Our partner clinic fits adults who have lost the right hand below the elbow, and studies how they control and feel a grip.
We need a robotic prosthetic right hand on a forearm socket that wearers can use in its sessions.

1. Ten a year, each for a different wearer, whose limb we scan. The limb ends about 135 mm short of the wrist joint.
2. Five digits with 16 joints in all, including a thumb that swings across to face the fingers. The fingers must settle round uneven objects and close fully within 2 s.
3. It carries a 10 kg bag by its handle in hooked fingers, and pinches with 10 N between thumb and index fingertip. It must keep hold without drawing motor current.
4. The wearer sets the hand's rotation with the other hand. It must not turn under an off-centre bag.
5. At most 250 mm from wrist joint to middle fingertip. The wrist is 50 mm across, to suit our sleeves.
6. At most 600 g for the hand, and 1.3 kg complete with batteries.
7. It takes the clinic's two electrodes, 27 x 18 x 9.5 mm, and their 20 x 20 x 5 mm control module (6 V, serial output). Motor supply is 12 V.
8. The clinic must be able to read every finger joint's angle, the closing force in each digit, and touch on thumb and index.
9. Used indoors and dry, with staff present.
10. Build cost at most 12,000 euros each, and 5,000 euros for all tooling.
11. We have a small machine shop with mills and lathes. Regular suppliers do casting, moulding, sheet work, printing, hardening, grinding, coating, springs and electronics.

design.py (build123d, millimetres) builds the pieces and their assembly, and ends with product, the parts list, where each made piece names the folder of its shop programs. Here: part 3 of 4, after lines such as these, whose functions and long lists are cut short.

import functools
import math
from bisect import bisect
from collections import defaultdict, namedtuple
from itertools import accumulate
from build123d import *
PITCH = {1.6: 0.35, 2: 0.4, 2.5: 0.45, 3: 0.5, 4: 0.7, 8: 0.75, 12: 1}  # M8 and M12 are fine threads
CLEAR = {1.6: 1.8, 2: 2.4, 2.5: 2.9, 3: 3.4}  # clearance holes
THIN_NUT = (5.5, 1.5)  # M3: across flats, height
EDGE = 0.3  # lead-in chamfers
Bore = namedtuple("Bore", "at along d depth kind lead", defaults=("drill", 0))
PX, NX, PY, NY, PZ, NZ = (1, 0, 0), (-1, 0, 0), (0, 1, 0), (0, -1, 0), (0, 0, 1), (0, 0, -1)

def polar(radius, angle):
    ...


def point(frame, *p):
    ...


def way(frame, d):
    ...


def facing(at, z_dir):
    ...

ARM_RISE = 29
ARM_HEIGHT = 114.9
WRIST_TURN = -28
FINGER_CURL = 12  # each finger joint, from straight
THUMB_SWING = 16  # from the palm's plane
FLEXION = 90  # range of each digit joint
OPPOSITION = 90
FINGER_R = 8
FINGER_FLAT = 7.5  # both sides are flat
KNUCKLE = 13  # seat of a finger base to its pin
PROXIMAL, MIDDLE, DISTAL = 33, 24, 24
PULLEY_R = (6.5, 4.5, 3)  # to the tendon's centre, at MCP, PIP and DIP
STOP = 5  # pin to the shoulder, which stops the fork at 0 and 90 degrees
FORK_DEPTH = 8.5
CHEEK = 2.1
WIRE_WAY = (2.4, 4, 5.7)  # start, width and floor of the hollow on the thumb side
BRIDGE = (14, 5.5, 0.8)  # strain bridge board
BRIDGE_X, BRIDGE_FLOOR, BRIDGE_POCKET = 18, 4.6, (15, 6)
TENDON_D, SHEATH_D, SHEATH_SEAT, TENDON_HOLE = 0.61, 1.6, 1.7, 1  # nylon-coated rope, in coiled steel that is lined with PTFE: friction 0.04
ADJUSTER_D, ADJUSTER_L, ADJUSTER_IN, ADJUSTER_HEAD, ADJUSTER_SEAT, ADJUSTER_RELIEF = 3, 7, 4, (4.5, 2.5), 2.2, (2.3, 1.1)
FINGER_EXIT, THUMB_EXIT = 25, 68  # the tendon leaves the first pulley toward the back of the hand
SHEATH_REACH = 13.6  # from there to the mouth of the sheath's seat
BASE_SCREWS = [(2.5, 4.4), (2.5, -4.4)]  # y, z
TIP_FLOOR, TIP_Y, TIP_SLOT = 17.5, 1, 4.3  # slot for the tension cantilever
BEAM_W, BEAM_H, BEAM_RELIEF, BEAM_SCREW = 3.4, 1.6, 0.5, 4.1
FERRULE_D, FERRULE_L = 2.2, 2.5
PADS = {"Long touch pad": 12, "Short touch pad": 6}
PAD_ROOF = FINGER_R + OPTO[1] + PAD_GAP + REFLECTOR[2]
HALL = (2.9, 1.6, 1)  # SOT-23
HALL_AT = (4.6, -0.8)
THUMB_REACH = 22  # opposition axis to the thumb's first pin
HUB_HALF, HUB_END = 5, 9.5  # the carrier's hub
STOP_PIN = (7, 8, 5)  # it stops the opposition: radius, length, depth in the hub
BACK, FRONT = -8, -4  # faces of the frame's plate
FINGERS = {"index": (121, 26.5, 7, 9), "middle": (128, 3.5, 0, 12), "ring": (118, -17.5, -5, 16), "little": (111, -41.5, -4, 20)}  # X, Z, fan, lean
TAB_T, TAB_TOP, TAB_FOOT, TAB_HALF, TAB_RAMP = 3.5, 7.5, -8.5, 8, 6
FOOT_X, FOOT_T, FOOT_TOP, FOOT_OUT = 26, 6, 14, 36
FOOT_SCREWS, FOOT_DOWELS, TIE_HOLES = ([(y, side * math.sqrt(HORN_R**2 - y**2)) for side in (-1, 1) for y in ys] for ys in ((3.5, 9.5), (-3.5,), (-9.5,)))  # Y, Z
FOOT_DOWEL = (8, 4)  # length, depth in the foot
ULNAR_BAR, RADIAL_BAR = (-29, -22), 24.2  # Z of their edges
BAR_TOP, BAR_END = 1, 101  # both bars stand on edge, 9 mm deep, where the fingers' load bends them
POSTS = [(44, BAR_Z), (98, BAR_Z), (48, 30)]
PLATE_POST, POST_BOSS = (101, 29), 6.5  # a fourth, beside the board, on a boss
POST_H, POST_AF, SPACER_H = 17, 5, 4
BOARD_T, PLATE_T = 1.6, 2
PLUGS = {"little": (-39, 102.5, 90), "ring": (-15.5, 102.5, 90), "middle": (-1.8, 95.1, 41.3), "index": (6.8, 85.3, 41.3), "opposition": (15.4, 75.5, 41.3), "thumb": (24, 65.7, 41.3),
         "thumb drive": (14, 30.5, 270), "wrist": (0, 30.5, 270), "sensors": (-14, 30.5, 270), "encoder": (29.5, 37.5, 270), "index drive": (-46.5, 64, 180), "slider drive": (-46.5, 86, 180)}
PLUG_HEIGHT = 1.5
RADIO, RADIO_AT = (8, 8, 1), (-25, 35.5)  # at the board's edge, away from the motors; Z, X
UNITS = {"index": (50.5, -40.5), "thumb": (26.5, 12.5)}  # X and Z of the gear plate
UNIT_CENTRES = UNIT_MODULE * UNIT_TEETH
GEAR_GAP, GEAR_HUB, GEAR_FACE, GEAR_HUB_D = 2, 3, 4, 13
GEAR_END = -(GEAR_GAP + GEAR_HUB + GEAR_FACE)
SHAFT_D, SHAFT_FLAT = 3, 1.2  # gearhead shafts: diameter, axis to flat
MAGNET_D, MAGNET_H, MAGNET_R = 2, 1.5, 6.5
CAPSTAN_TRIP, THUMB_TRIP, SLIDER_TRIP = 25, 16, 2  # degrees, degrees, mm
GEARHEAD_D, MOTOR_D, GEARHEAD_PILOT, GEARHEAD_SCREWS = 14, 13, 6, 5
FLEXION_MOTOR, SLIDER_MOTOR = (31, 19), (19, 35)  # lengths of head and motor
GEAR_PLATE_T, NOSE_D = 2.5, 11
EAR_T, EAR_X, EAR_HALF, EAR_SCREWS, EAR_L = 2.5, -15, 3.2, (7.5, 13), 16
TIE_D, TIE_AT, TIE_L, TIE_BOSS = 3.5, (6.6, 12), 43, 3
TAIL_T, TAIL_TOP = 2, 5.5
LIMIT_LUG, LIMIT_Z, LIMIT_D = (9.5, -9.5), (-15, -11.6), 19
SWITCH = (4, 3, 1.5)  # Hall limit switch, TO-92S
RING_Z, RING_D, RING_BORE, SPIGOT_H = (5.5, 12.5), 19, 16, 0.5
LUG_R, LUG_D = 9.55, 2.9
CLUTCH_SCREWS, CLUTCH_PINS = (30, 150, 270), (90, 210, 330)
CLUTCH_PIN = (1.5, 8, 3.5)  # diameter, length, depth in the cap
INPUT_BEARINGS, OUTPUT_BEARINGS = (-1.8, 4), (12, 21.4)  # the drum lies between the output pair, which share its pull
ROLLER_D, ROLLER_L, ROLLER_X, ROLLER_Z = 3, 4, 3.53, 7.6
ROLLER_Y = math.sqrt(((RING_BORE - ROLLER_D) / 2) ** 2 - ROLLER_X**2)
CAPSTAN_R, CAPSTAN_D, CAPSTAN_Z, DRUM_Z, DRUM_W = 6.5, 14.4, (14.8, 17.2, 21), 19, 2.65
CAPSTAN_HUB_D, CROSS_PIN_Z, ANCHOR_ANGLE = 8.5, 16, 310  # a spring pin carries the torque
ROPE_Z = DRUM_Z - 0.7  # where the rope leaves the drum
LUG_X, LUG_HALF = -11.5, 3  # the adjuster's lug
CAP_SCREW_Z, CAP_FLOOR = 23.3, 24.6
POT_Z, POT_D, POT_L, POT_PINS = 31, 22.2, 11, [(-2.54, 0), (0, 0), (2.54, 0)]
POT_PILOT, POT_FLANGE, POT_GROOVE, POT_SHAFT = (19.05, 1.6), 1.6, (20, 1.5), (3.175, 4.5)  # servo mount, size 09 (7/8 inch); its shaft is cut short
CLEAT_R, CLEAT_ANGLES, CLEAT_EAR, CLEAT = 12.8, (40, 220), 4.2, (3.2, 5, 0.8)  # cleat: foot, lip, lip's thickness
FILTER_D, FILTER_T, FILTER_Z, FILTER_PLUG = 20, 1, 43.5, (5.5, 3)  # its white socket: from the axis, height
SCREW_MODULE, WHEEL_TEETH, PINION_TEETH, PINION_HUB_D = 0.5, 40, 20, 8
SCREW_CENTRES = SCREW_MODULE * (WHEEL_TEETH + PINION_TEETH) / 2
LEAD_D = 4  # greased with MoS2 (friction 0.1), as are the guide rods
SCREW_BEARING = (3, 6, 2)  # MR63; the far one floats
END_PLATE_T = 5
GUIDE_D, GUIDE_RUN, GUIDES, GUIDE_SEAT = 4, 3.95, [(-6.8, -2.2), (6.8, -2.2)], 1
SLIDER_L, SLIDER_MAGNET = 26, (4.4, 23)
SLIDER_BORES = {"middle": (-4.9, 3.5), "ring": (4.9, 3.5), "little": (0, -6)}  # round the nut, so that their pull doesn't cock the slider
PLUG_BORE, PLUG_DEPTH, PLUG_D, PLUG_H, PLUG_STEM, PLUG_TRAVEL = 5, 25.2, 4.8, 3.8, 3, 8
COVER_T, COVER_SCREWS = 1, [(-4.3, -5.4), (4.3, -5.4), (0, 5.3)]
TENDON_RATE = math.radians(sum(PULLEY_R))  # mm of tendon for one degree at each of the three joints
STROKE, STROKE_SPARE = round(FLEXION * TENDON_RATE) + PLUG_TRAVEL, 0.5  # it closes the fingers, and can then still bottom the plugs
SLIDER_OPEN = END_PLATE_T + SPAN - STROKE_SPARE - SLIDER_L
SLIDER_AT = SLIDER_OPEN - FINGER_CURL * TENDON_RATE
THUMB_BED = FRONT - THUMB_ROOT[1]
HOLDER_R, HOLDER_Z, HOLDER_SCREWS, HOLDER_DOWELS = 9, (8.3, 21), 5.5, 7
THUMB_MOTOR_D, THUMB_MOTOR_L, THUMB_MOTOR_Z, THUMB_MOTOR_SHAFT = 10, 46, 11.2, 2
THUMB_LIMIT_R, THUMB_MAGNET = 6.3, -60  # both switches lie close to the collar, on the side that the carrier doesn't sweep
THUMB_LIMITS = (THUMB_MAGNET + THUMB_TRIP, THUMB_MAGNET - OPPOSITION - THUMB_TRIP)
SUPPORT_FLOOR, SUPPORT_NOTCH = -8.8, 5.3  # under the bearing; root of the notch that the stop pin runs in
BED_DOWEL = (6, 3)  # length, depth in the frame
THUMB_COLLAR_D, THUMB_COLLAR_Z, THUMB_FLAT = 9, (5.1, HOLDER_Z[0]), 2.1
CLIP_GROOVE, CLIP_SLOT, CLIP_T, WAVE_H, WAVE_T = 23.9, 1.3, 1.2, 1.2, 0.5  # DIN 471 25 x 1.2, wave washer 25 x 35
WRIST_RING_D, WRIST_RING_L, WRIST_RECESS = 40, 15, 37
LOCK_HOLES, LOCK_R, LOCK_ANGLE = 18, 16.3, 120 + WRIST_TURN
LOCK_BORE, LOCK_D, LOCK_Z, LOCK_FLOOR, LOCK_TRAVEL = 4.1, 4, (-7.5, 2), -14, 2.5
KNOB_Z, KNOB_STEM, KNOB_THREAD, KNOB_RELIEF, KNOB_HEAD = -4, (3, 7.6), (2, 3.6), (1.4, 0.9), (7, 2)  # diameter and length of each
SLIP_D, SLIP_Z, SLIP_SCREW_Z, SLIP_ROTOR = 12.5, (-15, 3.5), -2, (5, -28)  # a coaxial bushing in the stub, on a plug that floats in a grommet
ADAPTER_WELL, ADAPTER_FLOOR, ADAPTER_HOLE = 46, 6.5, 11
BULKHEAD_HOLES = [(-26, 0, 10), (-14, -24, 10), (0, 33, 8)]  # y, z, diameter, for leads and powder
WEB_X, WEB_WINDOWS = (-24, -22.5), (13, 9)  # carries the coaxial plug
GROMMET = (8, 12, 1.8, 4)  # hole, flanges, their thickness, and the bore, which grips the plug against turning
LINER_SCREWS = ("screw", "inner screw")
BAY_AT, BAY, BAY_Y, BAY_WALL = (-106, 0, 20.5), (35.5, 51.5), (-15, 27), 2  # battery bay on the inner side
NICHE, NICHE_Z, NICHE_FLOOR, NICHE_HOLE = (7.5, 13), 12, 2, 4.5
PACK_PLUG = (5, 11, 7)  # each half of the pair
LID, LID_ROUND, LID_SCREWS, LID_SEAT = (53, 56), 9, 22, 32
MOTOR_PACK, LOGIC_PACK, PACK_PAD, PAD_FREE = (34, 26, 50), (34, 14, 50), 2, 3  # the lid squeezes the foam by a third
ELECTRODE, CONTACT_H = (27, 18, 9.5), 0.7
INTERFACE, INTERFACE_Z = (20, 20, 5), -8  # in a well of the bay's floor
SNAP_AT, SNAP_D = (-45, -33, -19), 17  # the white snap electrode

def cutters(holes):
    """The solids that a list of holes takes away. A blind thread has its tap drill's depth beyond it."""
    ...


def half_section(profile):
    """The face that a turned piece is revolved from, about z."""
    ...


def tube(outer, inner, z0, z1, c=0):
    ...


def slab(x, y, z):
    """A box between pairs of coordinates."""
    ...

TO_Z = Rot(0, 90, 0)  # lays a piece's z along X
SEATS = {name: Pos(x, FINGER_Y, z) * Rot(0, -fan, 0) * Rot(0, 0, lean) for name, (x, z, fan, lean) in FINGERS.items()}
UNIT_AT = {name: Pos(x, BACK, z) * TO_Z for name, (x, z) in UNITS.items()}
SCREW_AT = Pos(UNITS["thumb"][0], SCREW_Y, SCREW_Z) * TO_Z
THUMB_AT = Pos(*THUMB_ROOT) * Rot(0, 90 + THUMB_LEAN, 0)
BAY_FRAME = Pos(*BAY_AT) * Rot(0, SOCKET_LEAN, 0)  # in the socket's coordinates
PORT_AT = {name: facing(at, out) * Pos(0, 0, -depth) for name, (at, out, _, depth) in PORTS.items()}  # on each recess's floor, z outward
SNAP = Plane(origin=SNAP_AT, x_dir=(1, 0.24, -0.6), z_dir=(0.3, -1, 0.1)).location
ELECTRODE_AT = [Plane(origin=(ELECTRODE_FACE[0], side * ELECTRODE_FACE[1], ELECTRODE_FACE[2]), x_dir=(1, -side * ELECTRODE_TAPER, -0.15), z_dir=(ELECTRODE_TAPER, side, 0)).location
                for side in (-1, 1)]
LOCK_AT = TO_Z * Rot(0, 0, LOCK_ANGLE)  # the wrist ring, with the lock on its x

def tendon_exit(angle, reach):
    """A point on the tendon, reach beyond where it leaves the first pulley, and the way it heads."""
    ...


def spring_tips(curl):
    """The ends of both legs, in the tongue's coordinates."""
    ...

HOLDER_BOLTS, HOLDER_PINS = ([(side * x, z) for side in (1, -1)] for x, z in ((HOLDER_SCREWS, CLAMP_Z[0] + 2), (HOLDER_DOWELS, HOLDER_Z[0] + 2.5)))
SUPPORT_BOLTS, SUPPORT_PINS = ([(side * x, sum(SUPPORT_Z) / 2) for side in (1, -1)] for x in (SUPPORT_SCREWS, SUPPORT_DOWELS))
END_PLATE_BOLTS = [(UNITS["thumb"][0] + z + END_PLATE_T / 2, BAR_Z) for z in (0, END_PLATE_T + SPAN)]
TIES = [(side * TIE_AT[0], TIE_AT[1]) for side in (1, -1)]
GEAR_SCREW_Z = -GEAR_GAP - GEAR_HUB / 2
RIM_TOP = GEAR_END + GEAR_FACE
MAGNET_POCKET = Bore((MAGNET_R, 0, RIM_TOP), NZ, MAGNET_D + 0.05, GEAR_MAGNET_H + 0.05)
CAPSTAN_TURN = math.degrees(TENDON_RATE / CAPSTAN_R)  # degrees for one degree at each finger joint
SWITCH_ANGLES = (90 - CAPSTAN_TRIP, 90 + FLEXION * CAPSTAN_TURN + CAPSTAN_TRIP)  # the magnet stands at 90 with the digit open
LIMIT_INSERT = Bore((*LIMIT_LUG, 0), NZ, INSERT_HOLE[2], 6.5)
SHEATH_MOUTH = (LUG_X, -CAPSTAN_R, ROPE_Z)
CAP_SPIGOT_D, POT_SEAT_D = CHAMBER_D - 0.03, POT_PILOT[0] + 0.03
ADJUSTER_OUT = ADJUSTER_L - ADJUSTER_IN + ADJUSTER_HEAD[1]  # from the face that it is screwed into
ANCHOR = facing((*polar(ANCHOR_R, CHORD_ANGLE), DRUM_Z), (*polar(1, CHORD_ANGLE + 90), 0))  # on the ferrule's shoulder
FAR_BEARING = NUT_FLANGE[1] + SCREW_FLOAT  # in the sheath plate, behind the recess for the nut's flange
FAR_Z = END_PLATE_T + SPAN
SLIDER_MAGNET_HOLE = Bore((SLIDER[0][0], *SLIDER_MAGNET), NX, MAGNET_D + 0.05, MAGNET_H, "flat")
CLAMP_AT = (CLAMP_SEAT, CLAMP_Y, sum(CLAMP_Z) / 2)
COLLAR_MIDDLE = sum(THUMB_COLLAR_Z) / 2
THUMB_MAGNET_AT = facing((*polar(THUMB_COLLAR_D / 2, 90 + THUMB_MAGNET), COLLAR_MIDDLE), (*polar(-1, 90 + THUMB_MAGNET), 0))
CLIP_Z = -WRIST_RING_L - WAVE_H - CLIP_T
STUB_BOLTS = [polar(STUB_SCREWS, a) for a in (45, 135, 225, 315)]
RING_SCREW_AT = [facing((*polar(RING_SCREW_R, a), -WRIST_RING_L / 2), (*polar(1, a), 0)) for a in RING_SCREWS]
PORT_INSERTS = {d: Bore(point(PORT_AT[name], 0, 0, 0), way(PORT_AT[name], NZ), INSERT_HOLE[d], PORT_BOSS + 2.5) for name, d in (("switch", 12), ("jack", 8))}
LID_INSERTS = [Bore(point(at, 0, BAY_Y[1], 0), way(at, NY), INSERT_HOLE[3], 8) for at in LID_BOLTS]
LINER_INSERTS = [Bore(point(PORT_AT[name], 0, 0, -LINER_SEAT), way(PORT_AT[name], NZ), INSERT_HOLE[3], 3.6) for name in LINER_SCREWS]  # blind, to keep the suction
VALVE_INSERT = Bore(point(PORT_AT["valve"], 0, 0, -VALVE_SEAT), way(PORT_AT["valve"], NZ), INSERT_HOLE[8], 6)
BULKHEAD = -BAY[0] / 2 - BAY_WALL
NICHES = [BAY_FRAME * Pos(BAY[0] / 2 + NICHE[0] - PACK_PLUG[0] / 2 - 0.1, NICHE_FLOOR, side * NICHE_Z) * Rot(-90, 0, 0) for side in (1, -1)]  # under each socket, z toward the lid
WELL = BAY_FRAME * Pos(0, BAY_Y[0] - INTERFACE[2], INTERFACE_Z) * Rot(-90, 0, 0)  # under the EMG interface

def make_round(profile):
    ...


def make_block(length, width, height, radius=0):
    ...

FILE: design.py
def make_flat_shaft(d, flat, out, inside, flat_length):
    with BuildPart() as shaft:
        revolve(half_section(tube(d, 0, -out, inside, 0.2)))
        add(slab((flat, d), (-d, d), (-out, flat_length - out)), mode=Mode.SUBTRACT)
    return shaft.part


def make_thumb_gearmotor():
    d = THUMB_MOTOR_D - 0.02
    return make_round([(0, THUMB_MOTOR_SHAFT + 0.05), (0, d, 0.3), (20, d), (20, d - 0.6), (20.5, d - 0.6), (20.5, d), (36, d), (36, d - 0.6), (36.5, d - 0.6), (36.5, d),
                       (THUMB_MOTOR_L, d, 0.4), (THUMB_MOTOR_L, 0), (5, 0), (5, THUMB_MOTOR_SHAFT + 0.05)])


def make_potentiometer():
    with BuildPart() as case:
        bore, groove = POT_SHAFT[0] + 0.05, POT_FLANGE + POT_GROOVE[1]
        revolve(half_section([(-POT_PILOT[1], bore), (-POT_PILOT[1], POT_PILOT[0], 0.2), (0, POT_PILOT[0]), (0, POT_D), (POT_FLANGE, POT_D), (POT_FLANGE, POT_GROOVE[0]), (groove, POT_GROOVE[0]),
                              (groove, POT_D), (POT_L, POT_D, 0.6), (POT_L, 0), (4, 0), (4, bore)]))
        with Locations([(x, y, POT_L) for x, y in POT_PINS]):
            Cylinder(0.45, 3.2, align=(Align.CENTER, Align.CENTER, Align.MIN))
    return case.part


def make_servo_cleat():
    """Its foot stays just off the seat, so that the screw presses its lip on the potentiometer's flange."""
    foot, lip, thickness = CLEAT
    return make_round([(0.1, CLEAR[1.6]), (0.1, foot), (POT_FLANGE, foot), (POT_FLANGE, lip), (POT_FLANGE + thickness, lip), (POT_FLANGE + thickness, CLEAR[1.6])])


def make_grommet():
    (hole, outer, flange, bore), (z0, z1) = GROMMET, WEB_X
    return make_round([(z0 - flange, bore), (z0 - flange, outer, 0.6), (z0, outer), (z0, hole), (z1, hole), (z1, outer), (z1 + flange, outer, 0.6), (z1 + flange, bore)])


def make_coaxial_plug():
    (d, end), collar = SLIP_ROTOR, WEB_X[1] + GROMMET[2]
    return make_round([(end, 0), (end, d, EDGE), (collar, d), (collar, d + 3), (collar + 1.2, d + 3), (collar + 1.2, d), (-5.5, d, 1), (-5.5, 0)])


def make_board_post():
    with BuildPart() as post:
        with BuildSketch():
            RegularPolygon(POST_AF / 2, 6, major_radius=False)
        extrude(amount=POST_H)
        Cylinder(2.5 / 2, 4, align=(Align.CENTER, Align.CENTER, Align.MAX))
        add(cutters([Bore((0, 0, POST_H), NZ, 2.5, 7)]), mode=Mode.SUBTRACT)
    return post.part


def make_wave_washer():
    wave = (WAVE_H - WAVE_T) / 2
    rim = lambda r: Edge.make_spline([(*polar(r, a), wave + wave * math.cos(math.radians(3 * a))) for a in range(0, 360, 10)], periodic=True)
    with BuildPart() as washer:
        extrude(Face.make_surface_from_curves(rim(25.3 / 2), rim(35 / 2)), amount=WAVE_T, dir=PZ)
    return washer.part


def make_circlip():
    inner, width, lug, gap = CLIP_GROOVE / 2, 3, 4.4, 4.2
    across = gap / 2 + 2
    with BuildPart() as ring:
        with BuildSketch():
            with Locations((0, 0.2 * width)):
                Circle(inner + 0.8 * width)
            with Locations((-across, -0.6 * inner), (across, -0.6 * inner)):
                Rectangle(4, inner + lug, align=(Align.CENTER, Align.MAX))
            Circle(inner + lug, mode=Mode.INTERSECT)
            Circle(inner, mode=Mode.SUBTRACT)
            Rectangle(gap, inner + 2 * lug, align=(Align.CENTER, Align.MAX), mode=Mode.SUBTRACT)
            down = math.sqrt((inner + lug - 2) ** 2 - across**2)
            with Locations((-across, -down), (across, -down)):
                Circle(1, mode=Mode.SUBTRACT)
        extrude(amount=CLIP_T)
    return ring.part


def make_electrode():
    with BuildPart() as electrode:
        add(make_block(*ELECTRODE[:2], ELECTRODE[2] - CONTACT_H, 3))
        with GridLocations(9, 0, 3, 1):  # contacts toward the skin
            Box(5, 13, 2 * CONTACT_H)
    return electrode.part


def make_snap_electrode():
    with BuildPart() as snap:
        revolve(half_section([(0, 0), (0, SNAP_D, 0.6), (3, SNAP_D, 1), (3, 11), (6, 9, 1), (6, 0)]))
        with BuildSketch():
            SlotCenterPoint((0, 5), (0, 10), 8)
        extrude(amount=4)
    return snap.part


# ================================================================ assembly
ARM = Pos(0, 0, ARM_HEIGHT) * Rot(0, -ARM_RISE, 0)
PALM = ARM * Rot(WRIST_TURN, 0, 0)
WRIST = PALM * TO_Z
DIGITS, TOUCHING = [*FINGERS, "thumb"], ("index", "thumb")
LINKS = (("MCP", "proximal", PROXIMAL), ("PIP", "middle", MIDDLE), ("DIP", "distal", DISTAL))
PULLEYS = ("Knuckle pulley", "Middle pulley", "End pulley")

AT, BODIES, NAMED, FRAMES = defaultdict(list), defaultdict(list, socket=[]), {}, {}
JOINS, JOINTS, STOPS, COUPLES, SPRINGS = [], [], [], [], []
TIPS = []  # the steps that follow the threading of the tendons


def put(piece, place, body, *joins):
    """Places a copy on a body, with its joins as (other copy, kind), and gives its name."""
    AT[piece].append(place)
    name = f"{piece}-{len(AT[piece])}"
    BODIES[body].append(name)
    JOINS.extend([name, other, kind] for other, kind in joins)
    return name


def step(copies, frame=None, side=None, travel=20):
    """One step of the assembly: the copies come from that side of the frame."""
    names = [copies] if isinstance(copies, str) else copies
    return {"put": names, "from": way(frame, side), "travel": travel} if frame else {"put": names}


def group(name, steps, frame, side, travel):
    return [{"group": name, "steps": steps}, step("@" + name, frame, side, travel)]


def fasten(piece, frame, seats, out, body, travel=18):
    """Screws whose heads lie at the seats and point out."""
    return step([put(piece, frame * facing(seat, out), body) for seat in seats], frame, out, travel)


def insert(size, host, frame, hole, body):
    """A heat-set insert, pushed into a hole of a sintered piece."""
    out = tuple(-Vector(hole.along))
    return step(put(f"Insert {size}", frame * facing(hole.at, out), body, (host, "press")), frame, out, 6)


def hinge(name, on, moves, frame, limits=None, axis=PZ, **more):
    JOINTS.append({"name": name, "type": "hinge", "on": on, "moves": moves, "at": point(frame, 0, 0, 0), "axis": way(frame, axis), **({"range": limits} if limits else {}), **more})


def bearing(size, place, housing, outer_body, inner_body):
    return [put(f"Bearing {size} outer ring", place, outer_body, (housing, "press")), put(f"Bearing {size} inner ring", place, inner_body)]


def adjuster(name, place):
    """The barrel that takes a sheath's end, with its lock nut; z is out of the face that it is screwed into."""
    return group(f"{name} adjuster", [step(put("Sheath adjuster", place, "palm")), step(put("Nut M3", place, "palm"), place, NZ, 8)], place, PZ, 7)


def digit(name, knuckle, root, body):
    """Three phalanges on a finger base or on the thumb carrier."""
    curl, frame, parent, steps = 0 if name == "thumb" else FINGER_CURL, knuckle, root, [step(root)]
    FRAMES[name] = [(body, knuckle, knuckle)]
    for k, (joint, link, length) in enumerate(LINKS):
        moves, bent = f"{name} {link}", frame * Rot(0, 0, curl)
        magnet = put("Joint magnet", frame * Pos(0, 0, CHEEK), body, (parent, "glue"))
        spring = put("Thumb spring" if name == "thumb" else "Finger spring", frame, body)
        pulley = put(PULLEYS[k], frame, body)
        bush = put("Joint bush", frame, body, (parent, "press"))
        child = put(f"{link.capitalize()} phalanx", bent, moves)
        pin = put("Joint pin", bent, moves)
        hall = put("Joint sensor", bent * Pos(*HALL_AT, WIRE_WAY[2]), moves, (child, "glue"))
        steps += [step(pulley, frame, PX, 18), step(bush, frame, PZ, 14), step(magnet, frame, PZ, 8), step(spring, frame, NZ, 8), step(child, bent, PX, 20), step(pin, bent, NZ), step(hall, bent, PZ, 5)]
        if k == 0:
            steps.append(step(put("Bridge board", bent * Pos(BRIDGE_X, 0, BRIDGE_FLOOR), moves, (child, "glue")), bent, PZ, 6))
        if k < 2 and name in TOUCHING:
            steps.append(step(put("Touch sensor", bent * Pos(length / 2, FINGER_R, 0) * Rot(-90, 0, 0), moves, (child, "glue")), bent, PY, 5))
            pad = put(list(PADS)[k], bent * Pos(length / 2, 0, 0), moves, (child, "glue"))
            foil = put("Touch reflector", bent * Pos(length / 2, PAD_ROOF, 0) * Rot(90, 0, 0), moves, (pad, "glue"))
            steps += group(f"{name} {link} pad", [step(pad), step(foil, bent, NY, 8)], bent, PY, 12)
        hinge(f"{name} {joint}", body, moves, frame, [-curl, FLEXION - curl])
        STOPS.extend({"joint": f"{name} {joint}", "at": at, "between": [child, parent]} for at in (-curl, FLEXION - curl))
        near, far = spring_tips(curl)
        SPRINGS.append({"copy": spring, "from": [body, point(frame, *near)], "to": [moves, point(frame, *far)]})
        if k:
            COUPLES.append({"follows": f"{name} {joint}", "drive": f"{name} MCP", "ratio": 1, "cable": True})
        body, parent, frame = moves, child, bent * Pos(length, 0, 0)
        FRAMES[name].append((moves, bent, frame))
    tip = bent * Plane((TIP_FLOOR, TIP_Y, 0), PZ, PX).location
    beam = put("Tension cantilever", tip, body)
    gauge = put("Strain gauge", tip * Pos(1.4, 0, BEAM_RELIEF) * Rot(180, 0, 0), body, (beam, "glue"))
    steps += group(f"{name} load cell", [step(beam), step(gauge, tip, NZ, 3)], tip, PZ, 10)
    TIPS.extend([step(put("Ferrule", tip * Pos(0, 0, BEAM_H), body), tip, PZ, 8), step(put("Fingertip cap", bent, body, (child, "snap")), bent, PX, 36)])
    return [*steps, fasten("Screw M1.6x5", tip, [(BEAM_SCREW, 0, BEAM_H)], PZ, body)]


def set_screw(place, length, body):
    return fasten(f"Set screw M2x{length}", place, [(0, -SHAFT_FLAT - length, GEAR_SCREW_Z)], NY, body, 7)


def geared(piece, frame, turn, body, clock=0, magnet=False):
    """A rim, pressed on its hub at an angle to the flat, and the set screw that bears on that flat."""
    place = frame * Rot(0, 0, 90 + turn)
    rim = put(piece, place * Rot(0, 0, clock), body)
    steps = [step(rim)]
    if magnet:
        steps.append(step(put("Gear magnet", place * Rot(0, 0, clock) * Pos(MAGNET_R, 0, RIM_TOP - MAGNET_POCKET.depth), body), frame, PZ, 5))
    steps.append(step(put("Gear hub", place, body, (rim, "press")), frame, PZ, 6))
    return rim, [*group(f"{body} gear", steps, frame, NZ, 12), set_screw(place, 5, body)]


def gearmotor(piece, place, turn, body, plate_t, screw):
    case, shaft = put(piece, place, "palm"), put(f"{piece} shaft", place * Rot(0, 0, turn), body)
    hinge(body, "palm", body, place)
    return [case, shaft], [step([case, shaft], place, PZ), fasten(screw, place, [(side * GEARHEAD_SCREWS, 0, -plate_t) for side in (1, -1)], NZ, "palm")]


def capstan_unit(name):
    """Gearmotor, spur pair, no-back clutch, capstan and potentiometer."""
    f, turning, motor = PALM * UNIT_AT[name], f"{name} capstan", f"{name} motor"
    hinge(turning, "palm", turning, f)
    cap = put("Output cap", f, "palm")
    lid = put("Capstan cap", f, "palm")
    rings = [bearing("MR85", f * Pos(0, 0, z), housing, "palm", turning) for z, housing in zip(OUTPUT_BEARINGS, (cap, lid))]
    cam = put("Cam shaft", f, turning, *[(pair[1], "glue") for pair in rings])
    capstan = put("Capstan", f, turning)
    pot_at = f * Pos(0, 0, POT_Z)
    pot = [put("Potentiometer", pot_at, "palm"), put("Potentiometer shaft", pot_at, turning)]
    steps = [step(cap), step(rings[0], f, NZ, 6), step(cam, f, NZ)]
    steps += group(f"{name} drum", [step(capstan), step(put("Ferrule", f * ANCHOR, turning), f * ANCHOR, PZ, 8)], f, PZ, 20)
    steps.append(step(put("Spring pin", f * facing((-CLUTCH_PIN[1] / 2, 0, CROSS_PIN_Z), PX), turning, (cam, "press"), (capstan, "press")), f, PX, 18))
    steps += [*group(f"{name} capstan cap", [step(lid), step(rings[1], f, NZ, 6)], f, PZ, 8), fasten("Set screw M2x3", f, [(0, -CAP_SPIGOT_D / 2 - 3, CAP_SCREW_Z)], NY, "palm", 6),
              step(put("Sleeve coupling", f, turning, (cam, "press"), (pot[1], "press")), f, PZ, 10), step(pot, f, PZ, 12),
              *[step(put("Servo cleat", pot_at * Pos(*polar(CLEAT_R, a)), "palm", (pot[0], "clamp")), f, (*polar(1, a), 0), 4) for a in CLEAT_ANGLES],
              fasten("Screw M1.6x6", pot_at, [(*polar(CLEAT_R, a), POT_FLANGE + CLEAT[2]) for a in CLEAT_ANGLES], PZ, "palm"), *adjuster(name, f * facing(SHEATH_MOUTH, NX)),
              step(put("Filter board", f * Pos(0, 0, FILTER_Z), "palm", (pot[0], "solder")), f, PZ, 6),
              step([put("Spring pin", f * Pos(*polar(LUG_R, a), RING_Z[1] + CLUTCH_PIN[2] - CLUTCH_PIN[1]), "palm", (cap, "press")) for a in CLUTCH_PINS], f, NZ, 8),
              step(put("Clutch ring", f, "palm"), f, NZ, 12),
              step([put("Clutch roller", f * Pos(x, y, ROLLER_Z), turning) for x in (ROLLER_X, -ROLLER_X) for y in (ROLLER_Y, -ROLLER_Y)], f, NZ, 10),
              step([put("Clutch spring", f * facing((ROLLER_D / 2 - ROLLER_X, y, ROLLER_Z + ROLLER_L / 2), PX), turning) for y in (ROLLER_Y, -ROLLER_Y)], f, NZ, 10)]
    cap = put("Input cap", f, "palm")
    rings = [bearing("MR85", f * Pos(0, 0, z), cap, "palm", turning) for z in INPUT_BEARINGS]
    toothed = put("Toothed shaft", f, turning, *[(pair[1], "glue") for pair in rings])
    steps += group(f"{name} clutch input", [step(cap), step(rings[0], f, NZ, 6), step(rings[1], f, PZ, 6), step(toothed, f, PZ)], f, NZ, 12)
    steps += [step(put("Gear plate", f, "palm"), f, NZ, 32), fasten("Screw M1.6x16", f, [(*polar(LUG_R, a), 0) for a in CLUTCH_SCREWS], NZ, "palm")]
    NAMED[name, "motor"], more = gearmotor("Flexion gearmotor", f * Pos(0, UNIT_CENTRES, GEAR_PLATE_T), 0, motor, GEAR_PLATE_T, "Screw M1.6x6")
    tail = f * Pos(0, 0, GEAR_PLATE_T + TIE_L)
    steps += [*more, step([put("Tie rod", f * Pos(*p, GEAR_PLATE_T), "palm") for p in TIES], f, PZ, 55), fasten("Screw M2x6", f, [(*p, 0) for p in TIES], NZ, "palm"),
              step(put("Tail plate", tail, "palm"), f, PZ, 14), fasten("Screw M2x6", tail, [(*p, TAIL_T) for p in TIES], PZ, "palm")]
    taken_in = FINGER_CURL * CAPSTAN_TURN * (name != "thumb")
    wheel, more = geared("Spur gear", f, 0, turning, taken_in, magnet=True)
    steps += more
    pinion, more = geared("Spur gear", f * Pos(0, UNIT_CENTRES, 0), 0, motor, -taken_in)
    holder = put("Limit holder", f, "palm")
    switches = [put("Limit switch", f * Rot(0, 0, a) * Pos(MAGNET_R, 0, LIMIT_Z[1] - SWITCH[2]) * Rot(0, 0, 90), "palm", (holder, "glue")) for a in SWITCH_ANGLES]
    steps += [*more, *group(f"{name} limits", [step(holder), insert("M2x4", holder, f, LIMIT_INSERT, "palm"), step(switches, f, PZ, 14)], f, NZ, 14), fasten("Screw M2x8", f, [(*LIMIT_LUG, GEAR_PLATE_T)], PZ, "palm", 10)]
    COUPLES.append({"follows": turning, "drive": f"{name} MCP", "ratio": CAPSTAN_TURN, "cable": True})
    COUPLES.append({"follows": motor, "drive": turning, "ratio": -1, "between": [pinion, wheel]})
    return steps

def screw_drive():
    """Gearmotor, spur pair, lead screw, and the slider whose three springs share its pull."""
    f = PALM * SCREW_AT
    far, s = f * Pos(0, 0, FAR_Z), f * Pos(0, 0, SLIDER_AT)
    hinge("lead screw", "palm", "lead screw", f)
    plate, end = put("Motor plate", f, "palm"), put("Sheath plate", far, "palm")
    rings = [bearing("MR63", f * Pos(0, 0, END_PLATE_T - SCREW_BEARING[2]), plate, "palm", "lead screw"), bearing("MR63", far * Pos(0, 0, FAR_BEARING), end, "palm", "lead screw")]
    screw = put("Lead screw", f, "lead screw")
    turn = 180 / WHEEL_TEETH
    NAMED["slider", "motor"], more = gearmotor("Slider gearmotor", f * Pos(0, SCREW_CENTRES, END_PLATE_T), turn, "slider motor", END_PLATE_T, "Screw M1.6x8")
    steps = [step(plate), step(rings[0], f, PZ, 6), step(screw, f, PZ), *more,
             step([put("Guide rod", f * Pos(*p, END_PLATE_T - GUIDE_SEAT), "palm") for p in GUIDES], f, PZ), fasten("Screw M2x8", f, [(*p, 0) for p in GUIDES], NZ, "palm")]
    slider = put("Slider", s, "slider")
    nut = put("Slider nut", s * Pos(0, 0, SLIDER_L), "slider", (slider, "press"))
    cover = put("Slider cover", s * Pos(0, 0, -COVER_T), "slider")
    inner = [step(slider), step(nut, f, PZ, 12), step(put("Limit magnet", s * facing(SLIDER_MAGNET_HOLE.at, NX), "slider", (slider, "glue")), f, PX, 5)]
    stroke = [SLIDER_OPEN - STROKE - SLIDER_AT, SLIDER_OPEN - SLIDER_AT]
    JOINTS.append({"name": "slider", "type": "slide", "on": "palm", "moves": "slider", "at": point(s, 0, 0, 0), "axis": way(f, PZ), "range": stroke})
    for name, p in SLIDER_BORES.items():
        body, at = f"{name} plug", s * Pos(*p, 0)
        spring, plug = put("Slider spring", at * Pos(0, 0, PLUG_H), "slider"), put("Spring plug", at, body)
        ferrule = put("Ferrule", at * Pos(0, 0, 0.5), body)
        inner += [step(spring, f, NZ, 30), *group(body, [step(plug), step(ferrule, f, NZ, 6)], f, NZ, 20)]
        JOINTS.append({"name": body, "type": "slide", "on": "slider", "moves": body, "at": point(at, 0, 0, 0), "axis": way(f, PZ), "range": [0, PLUG_TRAVEL]})
        STOPS.extend([{"joint": body, "at": 0, "between": [plug, cover]}, {"joint": body, "at": PLUG_TRAVEL, "between": [plug, slider]}])
        SPRINGS.append({"copy": spring, "from": [body, point(at, 0, 0, PLUG_H)], "to": ["slider", point(at, 0, 0, PLUG_DEPTH)]})
    inner += [step(cover, f, NZ, 5), fasten("Screw M1.6x4", s, [(*p, -COVER_T) for p in COVER_SCREWS], NZ, "slider")]
    steps += [*group("slider", inner, f, PZ, 40), *group("sheath plate", [step(end), step(rings[1], f, NZ, 6)], f, PZ, 10), fasten("Screw M2x8", far, [(*p, END_PLATE_T) for p in GUIDES], PZ, "palm")]
    steps += [more for name, p in SLIDER_BORES.items() for more in adjuster(name, far * Pos(*p, END_PLATE_T))]
    thrust = [put("Thrust bearing", f * Pos(0, 0, -GEAR_GAP), "palm"), put("Thrust bearing shaft washer", f * Pos(0, 0, -GEAR_GAP), "lead screw")]
    pinion = put("Screw pinion", f * Rot(0, 0, 90), "lead screw")
    steps += [step(thrust, f, NZ, 14), step(pinion, f, NZ, 12), step(put("Nut M3", f * Pos(0, 0, GEAR_END - THIN_NUT[1]), "lead screw", (screw, "glue")), f, NZ, 5), set_screw(f * Rot(0, 0, 90), 3, "lead screw")]
    wheel, rest = geared("Drive wheel", f * Pos(0, SCREW_CENTRES, 0), turn, "slider motor")
    COUPLES.append({"follows": "slider", "drive": "middle MCP", "ratio": -TENDON_RATE, "cable": True})
    COUPLES.extend({"follows": f"{name} MCP", "drive": "slider", "ratio": -1 / TENDON_RATE, "cable": True} for name in ("ring", "little"))
    COUPLES.append({"follows": "lead screw", "drive": "slider", "ratio": -360 / PITCH[LEAD_D], "between": [screw, nut]})
    COUPLES.append({"follows": "slider motor", "drive": "lead screw", "ratio": -PINION_TEETH / WHEEL_TEETH, "between": [wheel, pinion]})
    return steps + rest


def thumb_drive():
    """The opposition gearmotor with the whole thumb on its shaft."""
    f, body = PALM * THUMB_AT, "thumb carrier"
    swung, face = f * Rot(0, 0, -THUMB_SWING), Pos(0, 0, THUMB_MOTOR_Z)
    knuckle = swung * Plane((-THUMB_REACH, 0, 0), NX, PY).location
    hinge("thumb opposition", "palm", body, f, [-THUMB_SWING, OPPOSITION - THUMB_SWING], NZ)
    holder = put("Thumb motor holder", f, "palm")
    NAMED["opposition", "motor"] = [put("Opposition gearmotor", f * face, "palm"), put("Opposition gearmotor shaft", swung * face * Rot(0, 0, 180), body)]
    shaft, support = put("Thumb shaft", swung, body), put("Thumb support", f, "palm")
    main, rings = bearing("MR128", f * Pos(0, 0, HOLDER_Z[0]), holder, "palm", body), bearing("MR85", f * Pos(0, 0, SUPPORT_FLOOR), support, "palm", body)
    JOINS.extend([[main[1], shaft, "glue"], [rings[1], shaft, "glue"], [holder, NAMED["opposition", "motor"][0], "clamp"]])
    switches = [put("Limit switch", f * Rot(0, 0, a) * Pos(0, THUMB_LIMIT_R, HOLDER_Z[0] - SWITCH[2]), "palm", (holder, "glue")) for a in THUMB_LIMITS]
    carrier = put("Thumb carrier", knuckle, body)
    pin = put("Dowel 2x8", swung * Pos(-STOP_PIN[0], 0, STOP_PIN[2] - HUB_HALF - STOP_PIN[1]), body, (carrier, "press"))
    STOPS.extend({"joint": "thumb opposition", "at": at - THUMB_SWING, "between": [pin, support]} for at in (0, OPPOSITION))
    magnet_at = swung * THUMB_MAGNET_AT
    return [step(holder), step(main, f, NZ, 5), step(NAMED["opposition", "motor"], f, PZ, 25), fasten("Screw M2x8", f, [CLAMP_AT], PX, "palm", 14),
            step(shaft, f, NZ, 10), fasten("Set screw M2x3", swung, [(-0.8 - 3, 0, COLLAR_MIDDLE)], NX, body, 6),
            step(put("Limit magnet", magnet_at * Pos(0, 0, 0.1), body, (shaft, "glue")), magnet_at, NZ, 5), step(switches, f, NZ, 25),
            *group("thumb", [*digit("thumb", knuckle, carrier, body), step(pin, f, NZ, 8)], f, NZ, 20), fasten("Set screw M3x5", swung, [(0, THUMB_FLAT + 5, 0)], PY, body, 8),
            *group("thumb support", [step(support), step(rings, f, PZ, 6)], f, NZ, 8)]


def wrist_unit(outer):
    """The stub in its ring, with the lock; four screws hold it in the socket, and it slides on to the coaxial plug."""
    f = ARM * LOCK_AT
    stub, ring = put("Wrist stub", WRIST, "palm"), put("Wrist ring", f, "socket")
    washer = put("Wave washer", WRIST * Pos(0, 0, -WRIST_RING_L - WAVE_H), "palm")
    spring, bolt = put("Lock spring", f * Pos(LOCK_R, 0, LOCK_FLOOR), "socket"), put("Lock bolt", f * Pos(LOCK_R, 0, 0), "wrist lock")
    knob = put("Lock knob", f * facing((LOCK_R + LOCK_D / 2, 0, KNOB_Z), PX), "wrist lock")
    grommet = put("Grommet", f, "socket", (outer, "snap"))
    unit = [step(stub), step(put("Slip ring", WRIST, "palm"), WRIST, PZ, 30), fasten("Set screw M2x5", WRIST, [(SLIP_D / 2 + 5, 0, SLIP_SCREW_Z)], PX, "palm", 8),
            *group("wrist ring", [step(ring), step(spring, f, PZ, 16), step(bolt, f, PZ, 10)], f, NZ, 25), step(washer, WRIST, NZ, 8),
            step(put("Circlip", WRIST * Pos(0, 0, CLIP_Z), "palm", (stub, "snap")), WRIST, NZ, 6)]
    hinge("wrist", "socket", "palm", WRIST, holds_by=[washer, ring], after={"wrist lock": LOCK_TRAVEL})
    JOINTS.append({"name": "wrist lock", "type": "slide", "on": "socket", "moves": "wrist lock", "at": point(f, LOCK_R, 0, 0), "axis": way(f, NZ), "range": [0, LOCK_TRAVEL]})
    STOPS.extend({"joint": "wrist lock", "at": at, "between": [knob, ring]} for at in (0, LOCK_TRAVEL))
    SPRINGS.append({"copy": spring, "from": ["socket", point(f, LOCK_R, 0, LOCK_FLOOR)], "to": ["wrist lock", point(f, LOCK_R, 0, LOCK_Z[0])]})
    return [step(grommet, f, PZ, 30), step(put("Slip ring rotor", f, "socket", (grommet, "press")), f, PZ, 32), *group("wrist unit", unit, f, PZ, 30),
            *[step(put("Countersunk screw M3x10", f * at, "socket"), f * at, PZ, 14) for at in RING_SCREW_AT], step(knob, f, PX, 16)]


def socket():
    """Outer and inner socket with switch, jack, batteries, electrodes and the wrist unit."""
    outer, bay = put("Outer socket", ARM, "socket"), ARM * BAY_FRAME
    ports = {name: ARM * at for name, at in PORT_AT.items()}
    steps = [step(outer), *[insert("M3x4", outer, ARM, h, "socket") for h in LID_INSERTS], *[insert(f"M{d}x5", outer, ARM, h, "socket") for d, h in PORT_INSERTS.items()],
             step(put("Motor switch", ports["switch"], "socket"), ports["switch"], PZ, 25), step(put("Charging jack", ports["jack"], "socket"), ports["jack"], PZ, 22),
             step(put("EMG interface", ARM * WELL, "socket", (outer, "glue")), bay, PY, 60),
             *[step([put("Battery socket", ARM * at, "socket", (outer, "glue")), put("Battery plug", ARM * at * Pos(0, 0, PACK_PLUG[2]), "socket")], bay, PY, 40) for at in NICHES]]
    inner = put("Inner socket", ARM, "socket")
    fitted = [step(inner), *[insert("M3x3", inner, ARM, h, "socket") for h in LINER_INSERTS], insert("M8x5", inner, ARM, VALVE_INSERT, "socket"),
              *[step(put("Electrode", ARM * at, "socket", (inner, "glue")), ARM * at, PZ, 14) for at in ELECTRODE_AT]]
    steps += [*group("inner socket", fitted, bay, NX, 140), *[step(put("Screw M3x5", ports[name], "socket"), ports[name], PZ, 12) for name in LINER_SCREWS],
              step(put("Suction valve", ports["valve"], "socket"), ports["valve"], PZ, 16)]
    stack = zip(("Battery pad", "Motor battery", "Logic battery"), accumulate((BAY_Y[0], PACK_PAD, MOTOR_PACK[1])))
    steps += [*[step(put(piece, bay * Pos(0, y, 0) * Rot(-90, 0, 0), "socket"), bay, PY, 60) for piece, y in stack],
              step(put("Battery lid", ARM, "socket"), bay, PY, 20), fasten("Screw M3x12", bay, [(side * LID_SCREWS, LID_SEAT, 0) for side in (1, -1)], PY, "socket")]
    return steps + wrist_unit(outer)


SLIDER_LIMITS = [UNITS["thumb"][0] + SLIDER_OPEN + SLIDER_MAGNET[1] + beyond for beyond in (SLIDER_TRIP, -STROKE - SLIDER_TRIP)]
SLIDER_LIMIT_Z = ULNAR_BAR[1] - SWITCH[1] / 2 + 0.8  # they reach over the bar's edge, toward the magnet
BOARD_AT = PALM * Plane((0, BAR_TOP + POST_H, 0), PZ, PY).location


def hand():
    """The palm takes the fingers, then its four drives, the board and the plate."""
    frame = put("Palm frame", PALM, "palm")
    thumb = PALM * THUMB_AT
    steps = [step(frame), step([put("Dowel 2x8", PALM * facing((FOOT_X + FOOT_DOWEL[1], y, z), NX), "palm", (frame, "press")) for y, z in FOOT_DOWELS], PALM, NX, 8),
             step([put("Dowel 2x6", thumb * facing((x, THUMB_BED - BED_DOWEL[1], z), PY), "palm", (frame, "press")) for x, z in HOLDER_PINS + SUPPORT_PINS], PALM, PY, 8)]
    for name, seat in SEATS.items():
        at = PALM * seat
        steps += group(f"{name} finger", digit(name, at * Pos(KNUCKLE, 0, 0), put("Finger base", at * Pos(KNUCKLE, 0, 0), "palm"), "palm"), at, PX, 12)
        steps.append(fasten("Screw M2x8", at, [(-TAB_T, y, z) for y, z in BASE_SCREWS], NX, "palm", 9))
    steps.append(step([put("Limit switch", PALM * Pos(x, BAR_TOP, SLIDER_LIMIT_Z) * Rot(-90, 0, 0), "palm", (frame, "glue")) for x in SLIDER_LIMITS], PALM, PY, 10))
    steps = [step(put("Wrist adapter", WRIST, "palm"), WRIST, PZ, 10), fasten("Screw M3x8", WRIST, [(*p, ADAPTER_FLOOR) for p in STUB_BOLTS], PZ, "palm"),
             *group("frame with fingers", steps, PALM, PX, 15), fasten("Screw M2.5x12", PALM, [(FOOT_X + FOOT_T, y, z) for y, z in FOOT_SCREWS], PX, "palm", 13),
             *group("thumb drive", thumb_drive(), PALM, PY, 40), fasten("Screw M2.5x8", thumb, [(x, THUMB_BED + BACK - FRONT, z) for x, z in HOLDER_BOLTS], NY, "palm"),
             fasten("Screw M2x8", thumb, [(x, THUMB_BED + BACK - FRONT, z) for x, z in SUPPORT_BOLTS], NY, "palm"),
             *group("screw drive", screw_drive(), PALM, NY, 55), fasten("Screw M2.5x8", PALM, [(x, BACK - EAR_T, z) for x, z in END_PLATE_BOLTS], NY, "palm")]
    for name in UNITS:
        steps += [*group(f"{name} unit", capstan_unit(name), PALM, NY, 55), fasten("Screw M2.5x8", PALM * UNIT_AT[name], [(EAR_X, -EAR_T, z) for z in EAR_SCREWS], NY, "palm")]
    posts = [(z, x) for x, z in [*POSTS, PLATE_POST]]
    feet = [BOARD_AT * Pos(*p, BOARD_T * (p == posts[-1]) - POST_H) for p in posts]
    board = put("Main board", BOARD_AT, "palm")
    radio = put("Radio", BOARD_AT * Pos(*RADIO_AT, BOARD_T), "palm", (board, "solder"))
    return steps + [*TIPS, step([put("Board post", at, "palm") for at in feet], PALM, PY, 30), *group("board with radio", [step(board), step(radio, BOARD_AT, PZ, 5)], PALM, PY, 15),
                    step([put("Spacer", BOARD_AT * Pos(*p, BOARD_T), "palm") for p in posts], PALM, PY, 6), step(put("Palm plate", BOARD_AT * Pos(0, 0, BOARD_T + SPACER_H), "palm"), PALM, PY, 10),
                    fasten("Countersunk screw M2.5x12", BOARD_AT, [(*p, BOARD_T + SPACER_H + PLATE_T) for p in posts], PZ, "palm"),
                    step(put("Snap electrode", ARM * SNAP, "palm"), ARM, NY, 10)]


ORDER = socket() + hand()


# ================================================================ cables
RED, BLACK, GREY, GREEN, CREAM = "#c41e2a plastic", "black plastic", "#77766a plastic", "#3f8f5a plastic", "#e6dcc4 plastic"


def via(body, frame, *points):
    """Points of a cable on one body: (x, y, z) or (x, y, z, direction)."""
    return [[body, point(frame, *p[:3]), way(frame, p[3]) if len(p) > 3 else None] for p in points]


def cable(d, finish, through):
    """Where no direction is given, the cable heads along the bisector of its two chords."""
    spots = [Vector(p[1]) for p in through]
    chords = [(b - a).normalized() for a, b in zip(spots, spots[1:])]
    headings = [a + b for a, b in zip(chords[:1] + chords, chords + chords[-1:])]
    return {"d": d, "finish": finish, "through": [[body, at, tuple(Vector(given or heading).normalized())] for (body, at, given), heading in zip(through, headings)]}


def bundle(count, d, finish, through):
    line, wires = cable(d, finish, through)["through"], []
    for k in range(count):
        across, points = Vector(line[0][2]).cross(Vector(1, 2, 3)), []
        u, v = polar(d / 2 / math.sin(math.pi / count) if count > 1 else 0, 360 * k / count)
        for body, at, heading in line:
            across = (across - Vector(heading) * across.dot(Vector(heading))).normalized()
            points.append([body, tuple(Vector(at) + across * u + across.cross(Vector(heading)) * v), heading])
        wires.append({"d": d, "finish": finish, "through": points})
    return wires


def on_palm(*points):
    return via("palm", PALM, *points)


def plug(name, leads=(0,)):
    """The last stretch of a lead, into its socket on the main board."""
    z, x, angle = PLUGS[name]
    dz, dx = polar(1, angle)
    return via("palm", BOARD_AT, *[(z + dz * s, x + dx * s, BOARD_T + PLUG_HEIGHT, (-dz, -dx, 0)) for s in leads])


def round_pulley(radius, angle, z):
    return (*polar(radius, angle), z, (*polar(1, angle - 90), 0))


def in_digit(name):
    """A tendon from its sheath's seat, once round each pulley, to the ferrule in the fingertip."""
    frames, angle = FRAMES[name], THUMB_EXIT if name == "thumb" else FINGER_EXIT
    at, (dx, dy, _) = tendon_exit(angle, SHEATH_REACH - 5)
    path = via(frames[0][0], frames[0][2], (*at, (-dx, -dy, 0)))
    for k, radius in enumerate(PULLEY_R):
        (body, _, pin), (child, bent, _) = frames[k : k + 2]
        start, end = 90 + angle * (k == 0), 90 + FINGER_CURL * (name != "thumb") - 360
        path += via(body, pin, *[round_pulley(radius, start + (end - start) * n / 8, 0.32 - 0.64 * n / 8) for n in range(8)]) + via(child, bent, round_pulley(radius, 90, -0.32))
    return path + via(child, bent, (FORK_DEPTH, 2.2, 0), (TIP_FLOOR - 1, TIP_Y, 0, PX), (TIP_FLOOR + BEAM_H + 1, TIP_Y, 0, PX))


def into_seat(name):
    """The end of a sheath, in its finger base or in the thumb carrier."""
    body, _, knuckle = FRAMES[name][0]
    angle, lead = (THUMB_EXIT, 7) if name == "thumb" else (FINGER_EXIT, 1.4)
    (far, (dx, dy, _)), (near, _) = tendon_exit(angle, SHEATH_REACH + lead), tendon_exit(angle, SHEATH_REACH - 4.2)
    return via(body, knuckle, (*far, (-dx, -dy, 0)), (*near, (-dx, -dy, 0)))


SHEATH_WAYS = {"index": [(71.5, -15.8, -15), (79, -14, -3), (88, -7.5, 8.5), (95, -2.6, 16.2), (103, -2.2, 22), (111.9, -0.9, 25.4)],
               "thumb": [(44.6, -12.5, 37), (44.3, -7.5, 43.5), (45.5, -1, 49), (51, 5, 53)],
               "middle": [(106, -1.2, -4.6), (112, -1.4, -0.8), (119, -1.1, 2.8)], "ring": [(107, -1.5, -16.4)],
               "little": [(105.5, -11.2, -14), (107, -12, -21), (103.5, -11.8, -28.5), (99.5, -9, -35), (100.5, -4, -39.3)]}


def sheath_way(name):
    ends = (ADJUSTER_OUT - ADJUSTER_SEAT + 0.8, ADJUSTER_OUT + 0.3)
    if name in UNITS:
        start = via("palm", PALM * UNIT_AT[name], *[(LUG_X - s, *SHEATH_MOUTH[1:], NX) for s in ends])
    else:
        start = via("palm", PALM * SCREW_AT, *[(*SLIDER_BORES[name], FAR_Z + END_PLATE_T + s, PZ) for s in ends])
    return start + on_palm(*SHEATH_WAYS[name]) + into_seat(name)


def tendon(name):
    if name in UNITS:
        start = via(f"{name} capstan", PALM * UNIT_AT[name] * ANCHOR, (0, 0, FERRULE_L / 2, NZ), (0, 0, -4, NZ))
        start += via(f"{name} capstan", PALM * UNIT_AT[name], *[round_pulley(CAPSTAN_R, ANCHOR_ANGLE - 18 - 45 * n, DRUM_Z + (ROPE_Z - DRUM_Z) * n / 8) for n in range(9)])
        start += via("palm", PALM * UNIT_AT[name], round_pulley(CAPSTAN_R, 270, ROPE_Z))
    else:
        start = via(f"{name} plug", PALM * SCREW_AT, (*SLIDER_BORES[name], SLIDER_AT + FERRULE_L, PZ)) + via("slider", PALM * SCREW_AT, (*SLIDER_BORES[name], SLIDER_AT + SLIDER_L - 1, PZ))
    return cable(TENDON_D, "stainless steel", start + sheath_way(name) + in_digit(name))


FLEX_TAB = -8  # the flexible circuit ends on the finger base's flat, with lands for the sensors' leads
ON_FLAT, IN_HOLLOW = FINGER_FLAT + 0.22, WIRE_WAY[2] + 0.35


def over_knuckle(name, y):
    """Round wires cross the knuckle on its axis, with a bow of slack, and end on the flexible circuit's tab."""
    (body, knuckle, _), (near, p, _) = FRAMES[name][:2]
    return via(near, p, (3, y, ON_FLAT, NX)) + via(body, knuckle, (-2.5, y, ON_FLAT + 0.7, NX), (FLEX_TAB, 1.4 * y, ON_FLAT, NX))


def along_proximal(name, y):
    """Over the bridge board and on to the base."""
    near, p, _ = FRAMES[name][1]
    return via(near, p, (BRIDGE_X, y, ON_FLAT, NX)) + over_knuckle(name, y)


def from_middle(name, y):
    """Across the middle joint on its axis, where bending doesn't stretch a wire."""
    (near, p, _), (middle, m, _) = FRAMES[name][1:3]
    return via(middle, m, (0, y, ON_FLAT, NX)) + via(near, p, (PROXIMAL - STOP - 0.5, y, ON_FLAT, NX))


def sensor_wires(name):
    """The gauges' lead goes to the bridge board; that board's and the Hall sensors' go to the tab. Each is three twisted PTFE-covered wires, bedded in silicone in the hollows"""
    (near, p, _), (middle, m, _), (far, d, _) = FRAMES[name][1:]
    low, high, pads = IN_HOLLOW, ON_FLAT, BRIDGE_FLOOR + BRIDGE[2] + 0.3
    hall = lambda body, frame: via(body, frame, (HALL_AT[0] - HALL[0] / 2, HALL_AT[1], WIRE_WAY[2] + HALL[2], (-0.3, 0, 1)))
    from_tip = lambda y: via(far, d, (1.5, y, high, NX)) + via(middle, m, (MIDDLE - STOP - 1, y, high, NX), (MIDDLE - STOP - 6, 1 + y, low, NX), (8, 1 + y, low, NX), (3, 1 + y, high, NX))
    gauge = via(far, d, (TIP_FLOOR + 0.12, TIP_Y + 0.7, 1, PY), (TIP_FLOOR + 0.25, TIP_Y + 1.95, 2.25, PZ), (TIP_FLOOR + 0.7, TIP_Y + 1.9, 5.2, PZ),
                (TIP_FLOOR + 0.4, 1.9, low + 0.3), (TIP_FLOOR - 1.5, 1.3, low + 0.1), (8, 1, low, NX), (3.5, 0.8, high - 0.2))
    ways = [gauge + from_tip(0.3) + from_middle(name, 0.3) + via(near, p, (BRIDGE_X + 6, 0.3, pads)), via(near, p, (BRIDGE_X - 6, 0.3, pads, (-1, 0, 1))) + over_knuckle(name, 0.3),
            hall(far, d) + from_tip(-0.3) + from_middle(name, -0.3) + along_proximal(name, -0.3), hall(middle, m) + from_middle(name, -0.9) + along_proximal(name, -1.5),
            hall(near, p) + via(near, p, (1.5, HALL_AT[1], high, NX)) + over_knuckle(name, -0.9)[1:]]
    return [cable(0.35, GREEN, points) for points in ways]


FLEX_W = 4.5
FLEX_WAYS = {"index": [(110, 7, 33), (103, 16, 22)], "middle": [(118, 9, 12), (107, 18, 8)], "ring": [(111, 10, -8.6), (109.5, 18, -13)], "little": [(106.5, 9, -31), (108.5, 17, -35)],
             "thumb": [(78, 22, 44), (73, 23, 35)]}


def finger_flex(name):
    body, knuckle, _ = FRAMES[name][0]
    path = via(body, knuckle, (FLEX_TAB, 0, ON_FLAT, NX), (-KNUCKLE - 1, 1, TAB_HALF + 0.6))
    tab = via(body, knuckle, *[(FLEX_TAB, FLEX_W * n / 6, ON_FLAT) for n in range(-3, 4)])
    return [cable(0.35, "#c9a080 plastic", points) for points in (tab, path + on_palm(*FLEX_WAYS[name]) + plug(name, (3, 0)))]


def touch_leads(name, k):
    """An optical sensor stands on a flexible strip, with its LED's resistor, that lies round the phalanx; a lead goes on from there to the tab."""
    body, bent, _ = FRAMES[name][k + 1]
    x = LINKS[k][2] / 2
    strip = via(body, bent, *[(x, *polar(FINGER_R + 0.2, a)) for a in (5, 25, 45, 66)], (x, 1.6, ON_FLAT + 0.1, NY))
    lead = via(body, bent, (x, 1.6, ON_FLAT + 0.1, NX)) + (from_middle(name, 0.9) + along_proximal(name, 0.9) if k else over_knuckle(name, 1.5))
    return [cable(0.3, CREAM, strip), cable(0.3, GREEN, lead)]


def drive_leads():
    """Motor, sensor and limit leads, each from its source along its way to a socket of the main board."""
    on_unit = lambda name, *points: via("palm", PALM * UNIT_AT[name], *points)
    motor = lambda name: on_unit(name, (0, UNIT_CENTRES, GEAR_PLATE_T + sum(FLEXION_MOTOR), PZ))
    pot = lambda name: on_unit(name, (0, -FILTER_PLUG[0], FILTER_Z + FILTER_T + FILTER_PLUG[1], PZ))
    limit = lambda name, a: on_unit(name, (*polar(MAGNET_R - SWITCH[1] / 2, a), LIMIT_Z[1] - SWITCH[2] / 2, (*polar(-1, a), 0)), (*polar(0.7, a), LIMIT_Z[0] + 0.8, (*polar(-0.6, a), -1)))
    slider_motor = lambda x: via("palm", PALM * SCREW_AT, (x, SCREW_CENTRES, END_PLATE_T + sum(SLIDER_MOTOR), PZ))
    slider_limit = lambda x: on_palm((x - SWITCH[0] / 2, BAR_TOP + SWITCH[2] / 2, SLIDER_LIMIT_Z, NX))
    on_thumb = lambda *points: via("palm", PALM * THUMB_AT, *points)
    thumb_limit = lambda a: on_thumb((*polar(THUMB_LIMIT_R + SWITCH[1] / 2, 90 + a), HOLDER_Z[0] - SWITCH[2] / 2, (*polar(1, 90 + a), 0)))
    leads = [  # wires, their diameter and colour, source, way, socket
        (1, 2.2, BLACK, via("palm", WRIST, (0, 0, SLIP_Z[1], PZ)), [(10, 3, 0.5), (13.5, 11, 1), (19, 19.5, 0.5)], "wrist"),
        (2, 0.6, RED, motor("thumb"), [(84, 11, 17), (79.5, 12.5, 23), (60, 12, 22.5), (40, 14, 24), (29, 18, 26), (25, 21, 19)], "thumb drive"),
        (3, 0.55, RED, pot("thumb"), [(78.5, -11, 16), (75, -4, 21.5), (68, 3, 23), (55, 7, 23), (40, 12, 24), (29, 16.5, 27), (25, 19.5, 19.5)], "thumb drive"),
        *[(3, 0.4, RED, limit("thumb", a), [(9, -3, 13), (11, 9, 19), (16.5, 19, 22.5), (23.5, 20.5, 18.5)], "thumb drive") for a in SWITCH_ANGLES],
        (2, 0.6, RED, motor("index"), [(108, 11.5, -45), (103, 13.5, -51), (82, 14, -51), (68, 17, -53), (65, 20, -51)], "index drive"),
        *[(3, 0.4, RED, limit("index", a), [(33, -6, -45), (37, 3, -52), (50, 12, -53), (61, 19, -52)], "index drive") for a in SWITCH_ANGLES],
        (1, 2, BLACK, pot("index"), [(103.5, -18.5, -35), (96, -25.5, -24.5), (76, -21, -18.5), (60, -22, -15), (45, -20, -16), (27, -19, -15), (15, -11, -16), (13.5, 2, -18), (15, 14.5, -22),
                                  (20, 20.5, -19)], "sensors"),
        (4, 0.8, RED, slider_motor(0), [(95, 9, -6), (99, 2, 0.5), (103.5, -12, -3), (111, -13, -11), (114, -11.5, -22), (116, -9.5, -33), (110.5, -11.5, -43.5), (103, -5, -53.5),
                                     (95, 10.5, -54.5), (88, 19, -53)], "slider drive"),
        (4, 0.8, RED, slider_motor(3), [(95, 9, -17), (103, 3, -20), (103.5, -7, -19.5), (99, -15, -20), (87, -17, -23), (75, -19, -23.5), (64, -19, -20.5), (56, -19, -14), (53, -19.5, -3), (53, -21.5, 12),
                                     (56, -20, 25), (55.5, -16, 32), (52, -17, 38), (46, -20, 37), (39.5, -18.5, 24), (33.5, -16, 24), (30, -10.5, 37.5), (34.5, 2, 41.5), (29.5, 16, 38), (31, 20, 32)], "encoder"),
        (3, 0.4, RED, slider_limit(SLIDER_LIMITS[0]), [(72, 3.5, -25), (54, 6, -24), (42, 11, -21), (31, 14.5, -20.8), (24, 17, -22), (24, 21, -18)], "sensors"),
        (3, 0.4, RED, slider_limit(SLIDER_LIMITS[1]), [(48, 4, -21.3), (41, 9, -20.5), (31, 13, -20.5), (23, 16, -22), (23, 21.5, -18)], "sensors"),
        (6, 0.75, RED, on_thumb((0, 0, THUMB_MOTOR_Z + THUMB_MOTOR_L, PZ)), [(118, 3.5, -2), (113, -2.5, -7.5), (106, -10, -4), (97, -10.5, 3), (86, -9, 10), (78, -4, 18), (78.5, 6.5, 20.5),
                                                                         (80.5, 15, 21), (79, 19, 19.5)], "opposition"),
        (3, 0.4, RED, thumb_limit(THUMB_LIMITS[0]), [(72, 15, 29.5), (76, 18.5, 26), (80, 20.5, 22.5)], "opposition"),
        (3, 0.4, RED, thumb_limit(THUMB_LIMITS[1]), [(74, -3, 33), (70.5, -0.5, 29), (69, 10, 27), (74, 16, 24.5), (79.5, 19.5, 21.5)], "opposition")]
    return [wire for *kind, start, points, name in leads for wire in bundle(*kind, start + on_palm(*points) + plug(name))]


def socket_leads():
    """Each pack plugs into its socket; from there leads go to the jack, and through the switch to the coaxial plug. The electrodes plug into the EMG interface"""
    on = lambda frame, *points: via("socket", ARM * frame, *points)
    pack = lambda k, y: on(BAY_FRAME, (MOTOR_PACK[0] / 2, y, (NICHE_Z, -NICHE_Z)[k], PX)) + on(NICHES[k], (-3.9, 0, 2 * PACK_PLUG[2] + 2, PZ), (-2, 0, 2 * PACK_PLUG[2] + 6, PX), (0, 0, 2 * PACK_PLUG[2], NZ))
    socket = lambda k, y: on(NICHES[k], (0, y, 0, NZ), (0, y, -BAY_WALL - 1.5, NZ))
    switch = lambda y, z, heading: on(PORT_AT["switch"], (-4.9, y, z, heading))
    well = lambda side, y: on(WELL, (side * INTERFACE[0] / 2, y, INTERFACE[2] / 2, (side, 0, 0)), *[(side * (INTERFACE[0] / 2 + 1.3), y, z, NZ) for z in (0, -BAY_WALL - 1)])
    bulkhead = lambda k, z: on(BAY_FRAME, *[(x, BULKHEAD_HOLES[k][0], BULKHEAD_HOLES[k][1] + z, NX) for x in (BULKHEAD + BAY_WALL + 1, BULKHEAD - 1)])
    rotor = on(TO_Z, (0, 0, SLIP_ROTOR[1], PZ))
    jack = on(PORT_AT["jack"], (0, 3.2, -11.5, NY))
    leads = [(4, 0.9, RED, pack(0, 11), [], []), (4, 0.9, RED, pack(1, 15), [], []),
             (2, 1, RED, socket(0, 0.9), [(-76, -9.5, 25), (-73.5, -15, 21)], switch(-2, -13.5, PX)),
             (2, 1, RED, socket(1, 0.9), [(-76, -9, 10), (-70, -16, 16)], switch(1, -13.5, PX)),
             (2, 1, BLACK, socket(0, -0.9), [(-81, -13, 33), (-85, -21, 36)], jack), (2, 1, BLACK, socket(1, -0.9), [(-83, -9, 14), (-82, -15, 30), (-86, -22, 34)], jack),
             (3, 1.1, RED, switch(0, -10.5, NX), [(-68, -17, 14), (-54, -8, 8), (-40, -1, 2)], rotor),  # 12 V, 6 V, ground
             (5, 0.7, GREY, well(1, 0), [(-88, -25, 5), (-68, -12, 3.5), (-48, -4.5, -1.5)], rotor),  # 6 V, ground, serial pair, reference
             (3, 0.7, GREY, well(-1, 4) + bulkhead(0, -1), [], on(ELECTRODE_AT[0], (ELECTRODE[0] / 2, 0, 7.6, NX))),
             (3, 0.7, GREY, well(-1, -4) + bulkhead(0, -3), [(-135, -20, 6), (-138, -4, -4), (-139, 16, 1), (-141, 29, 16)], on(ELECTRODE_AT[1], (ELECTRODE[0] / 2, 0, 7.6, NX)))]
    return [wire for *kind, start, points, end in leads for wire in bundle(*kind, start + via("socket", ARM, *points) + end)]
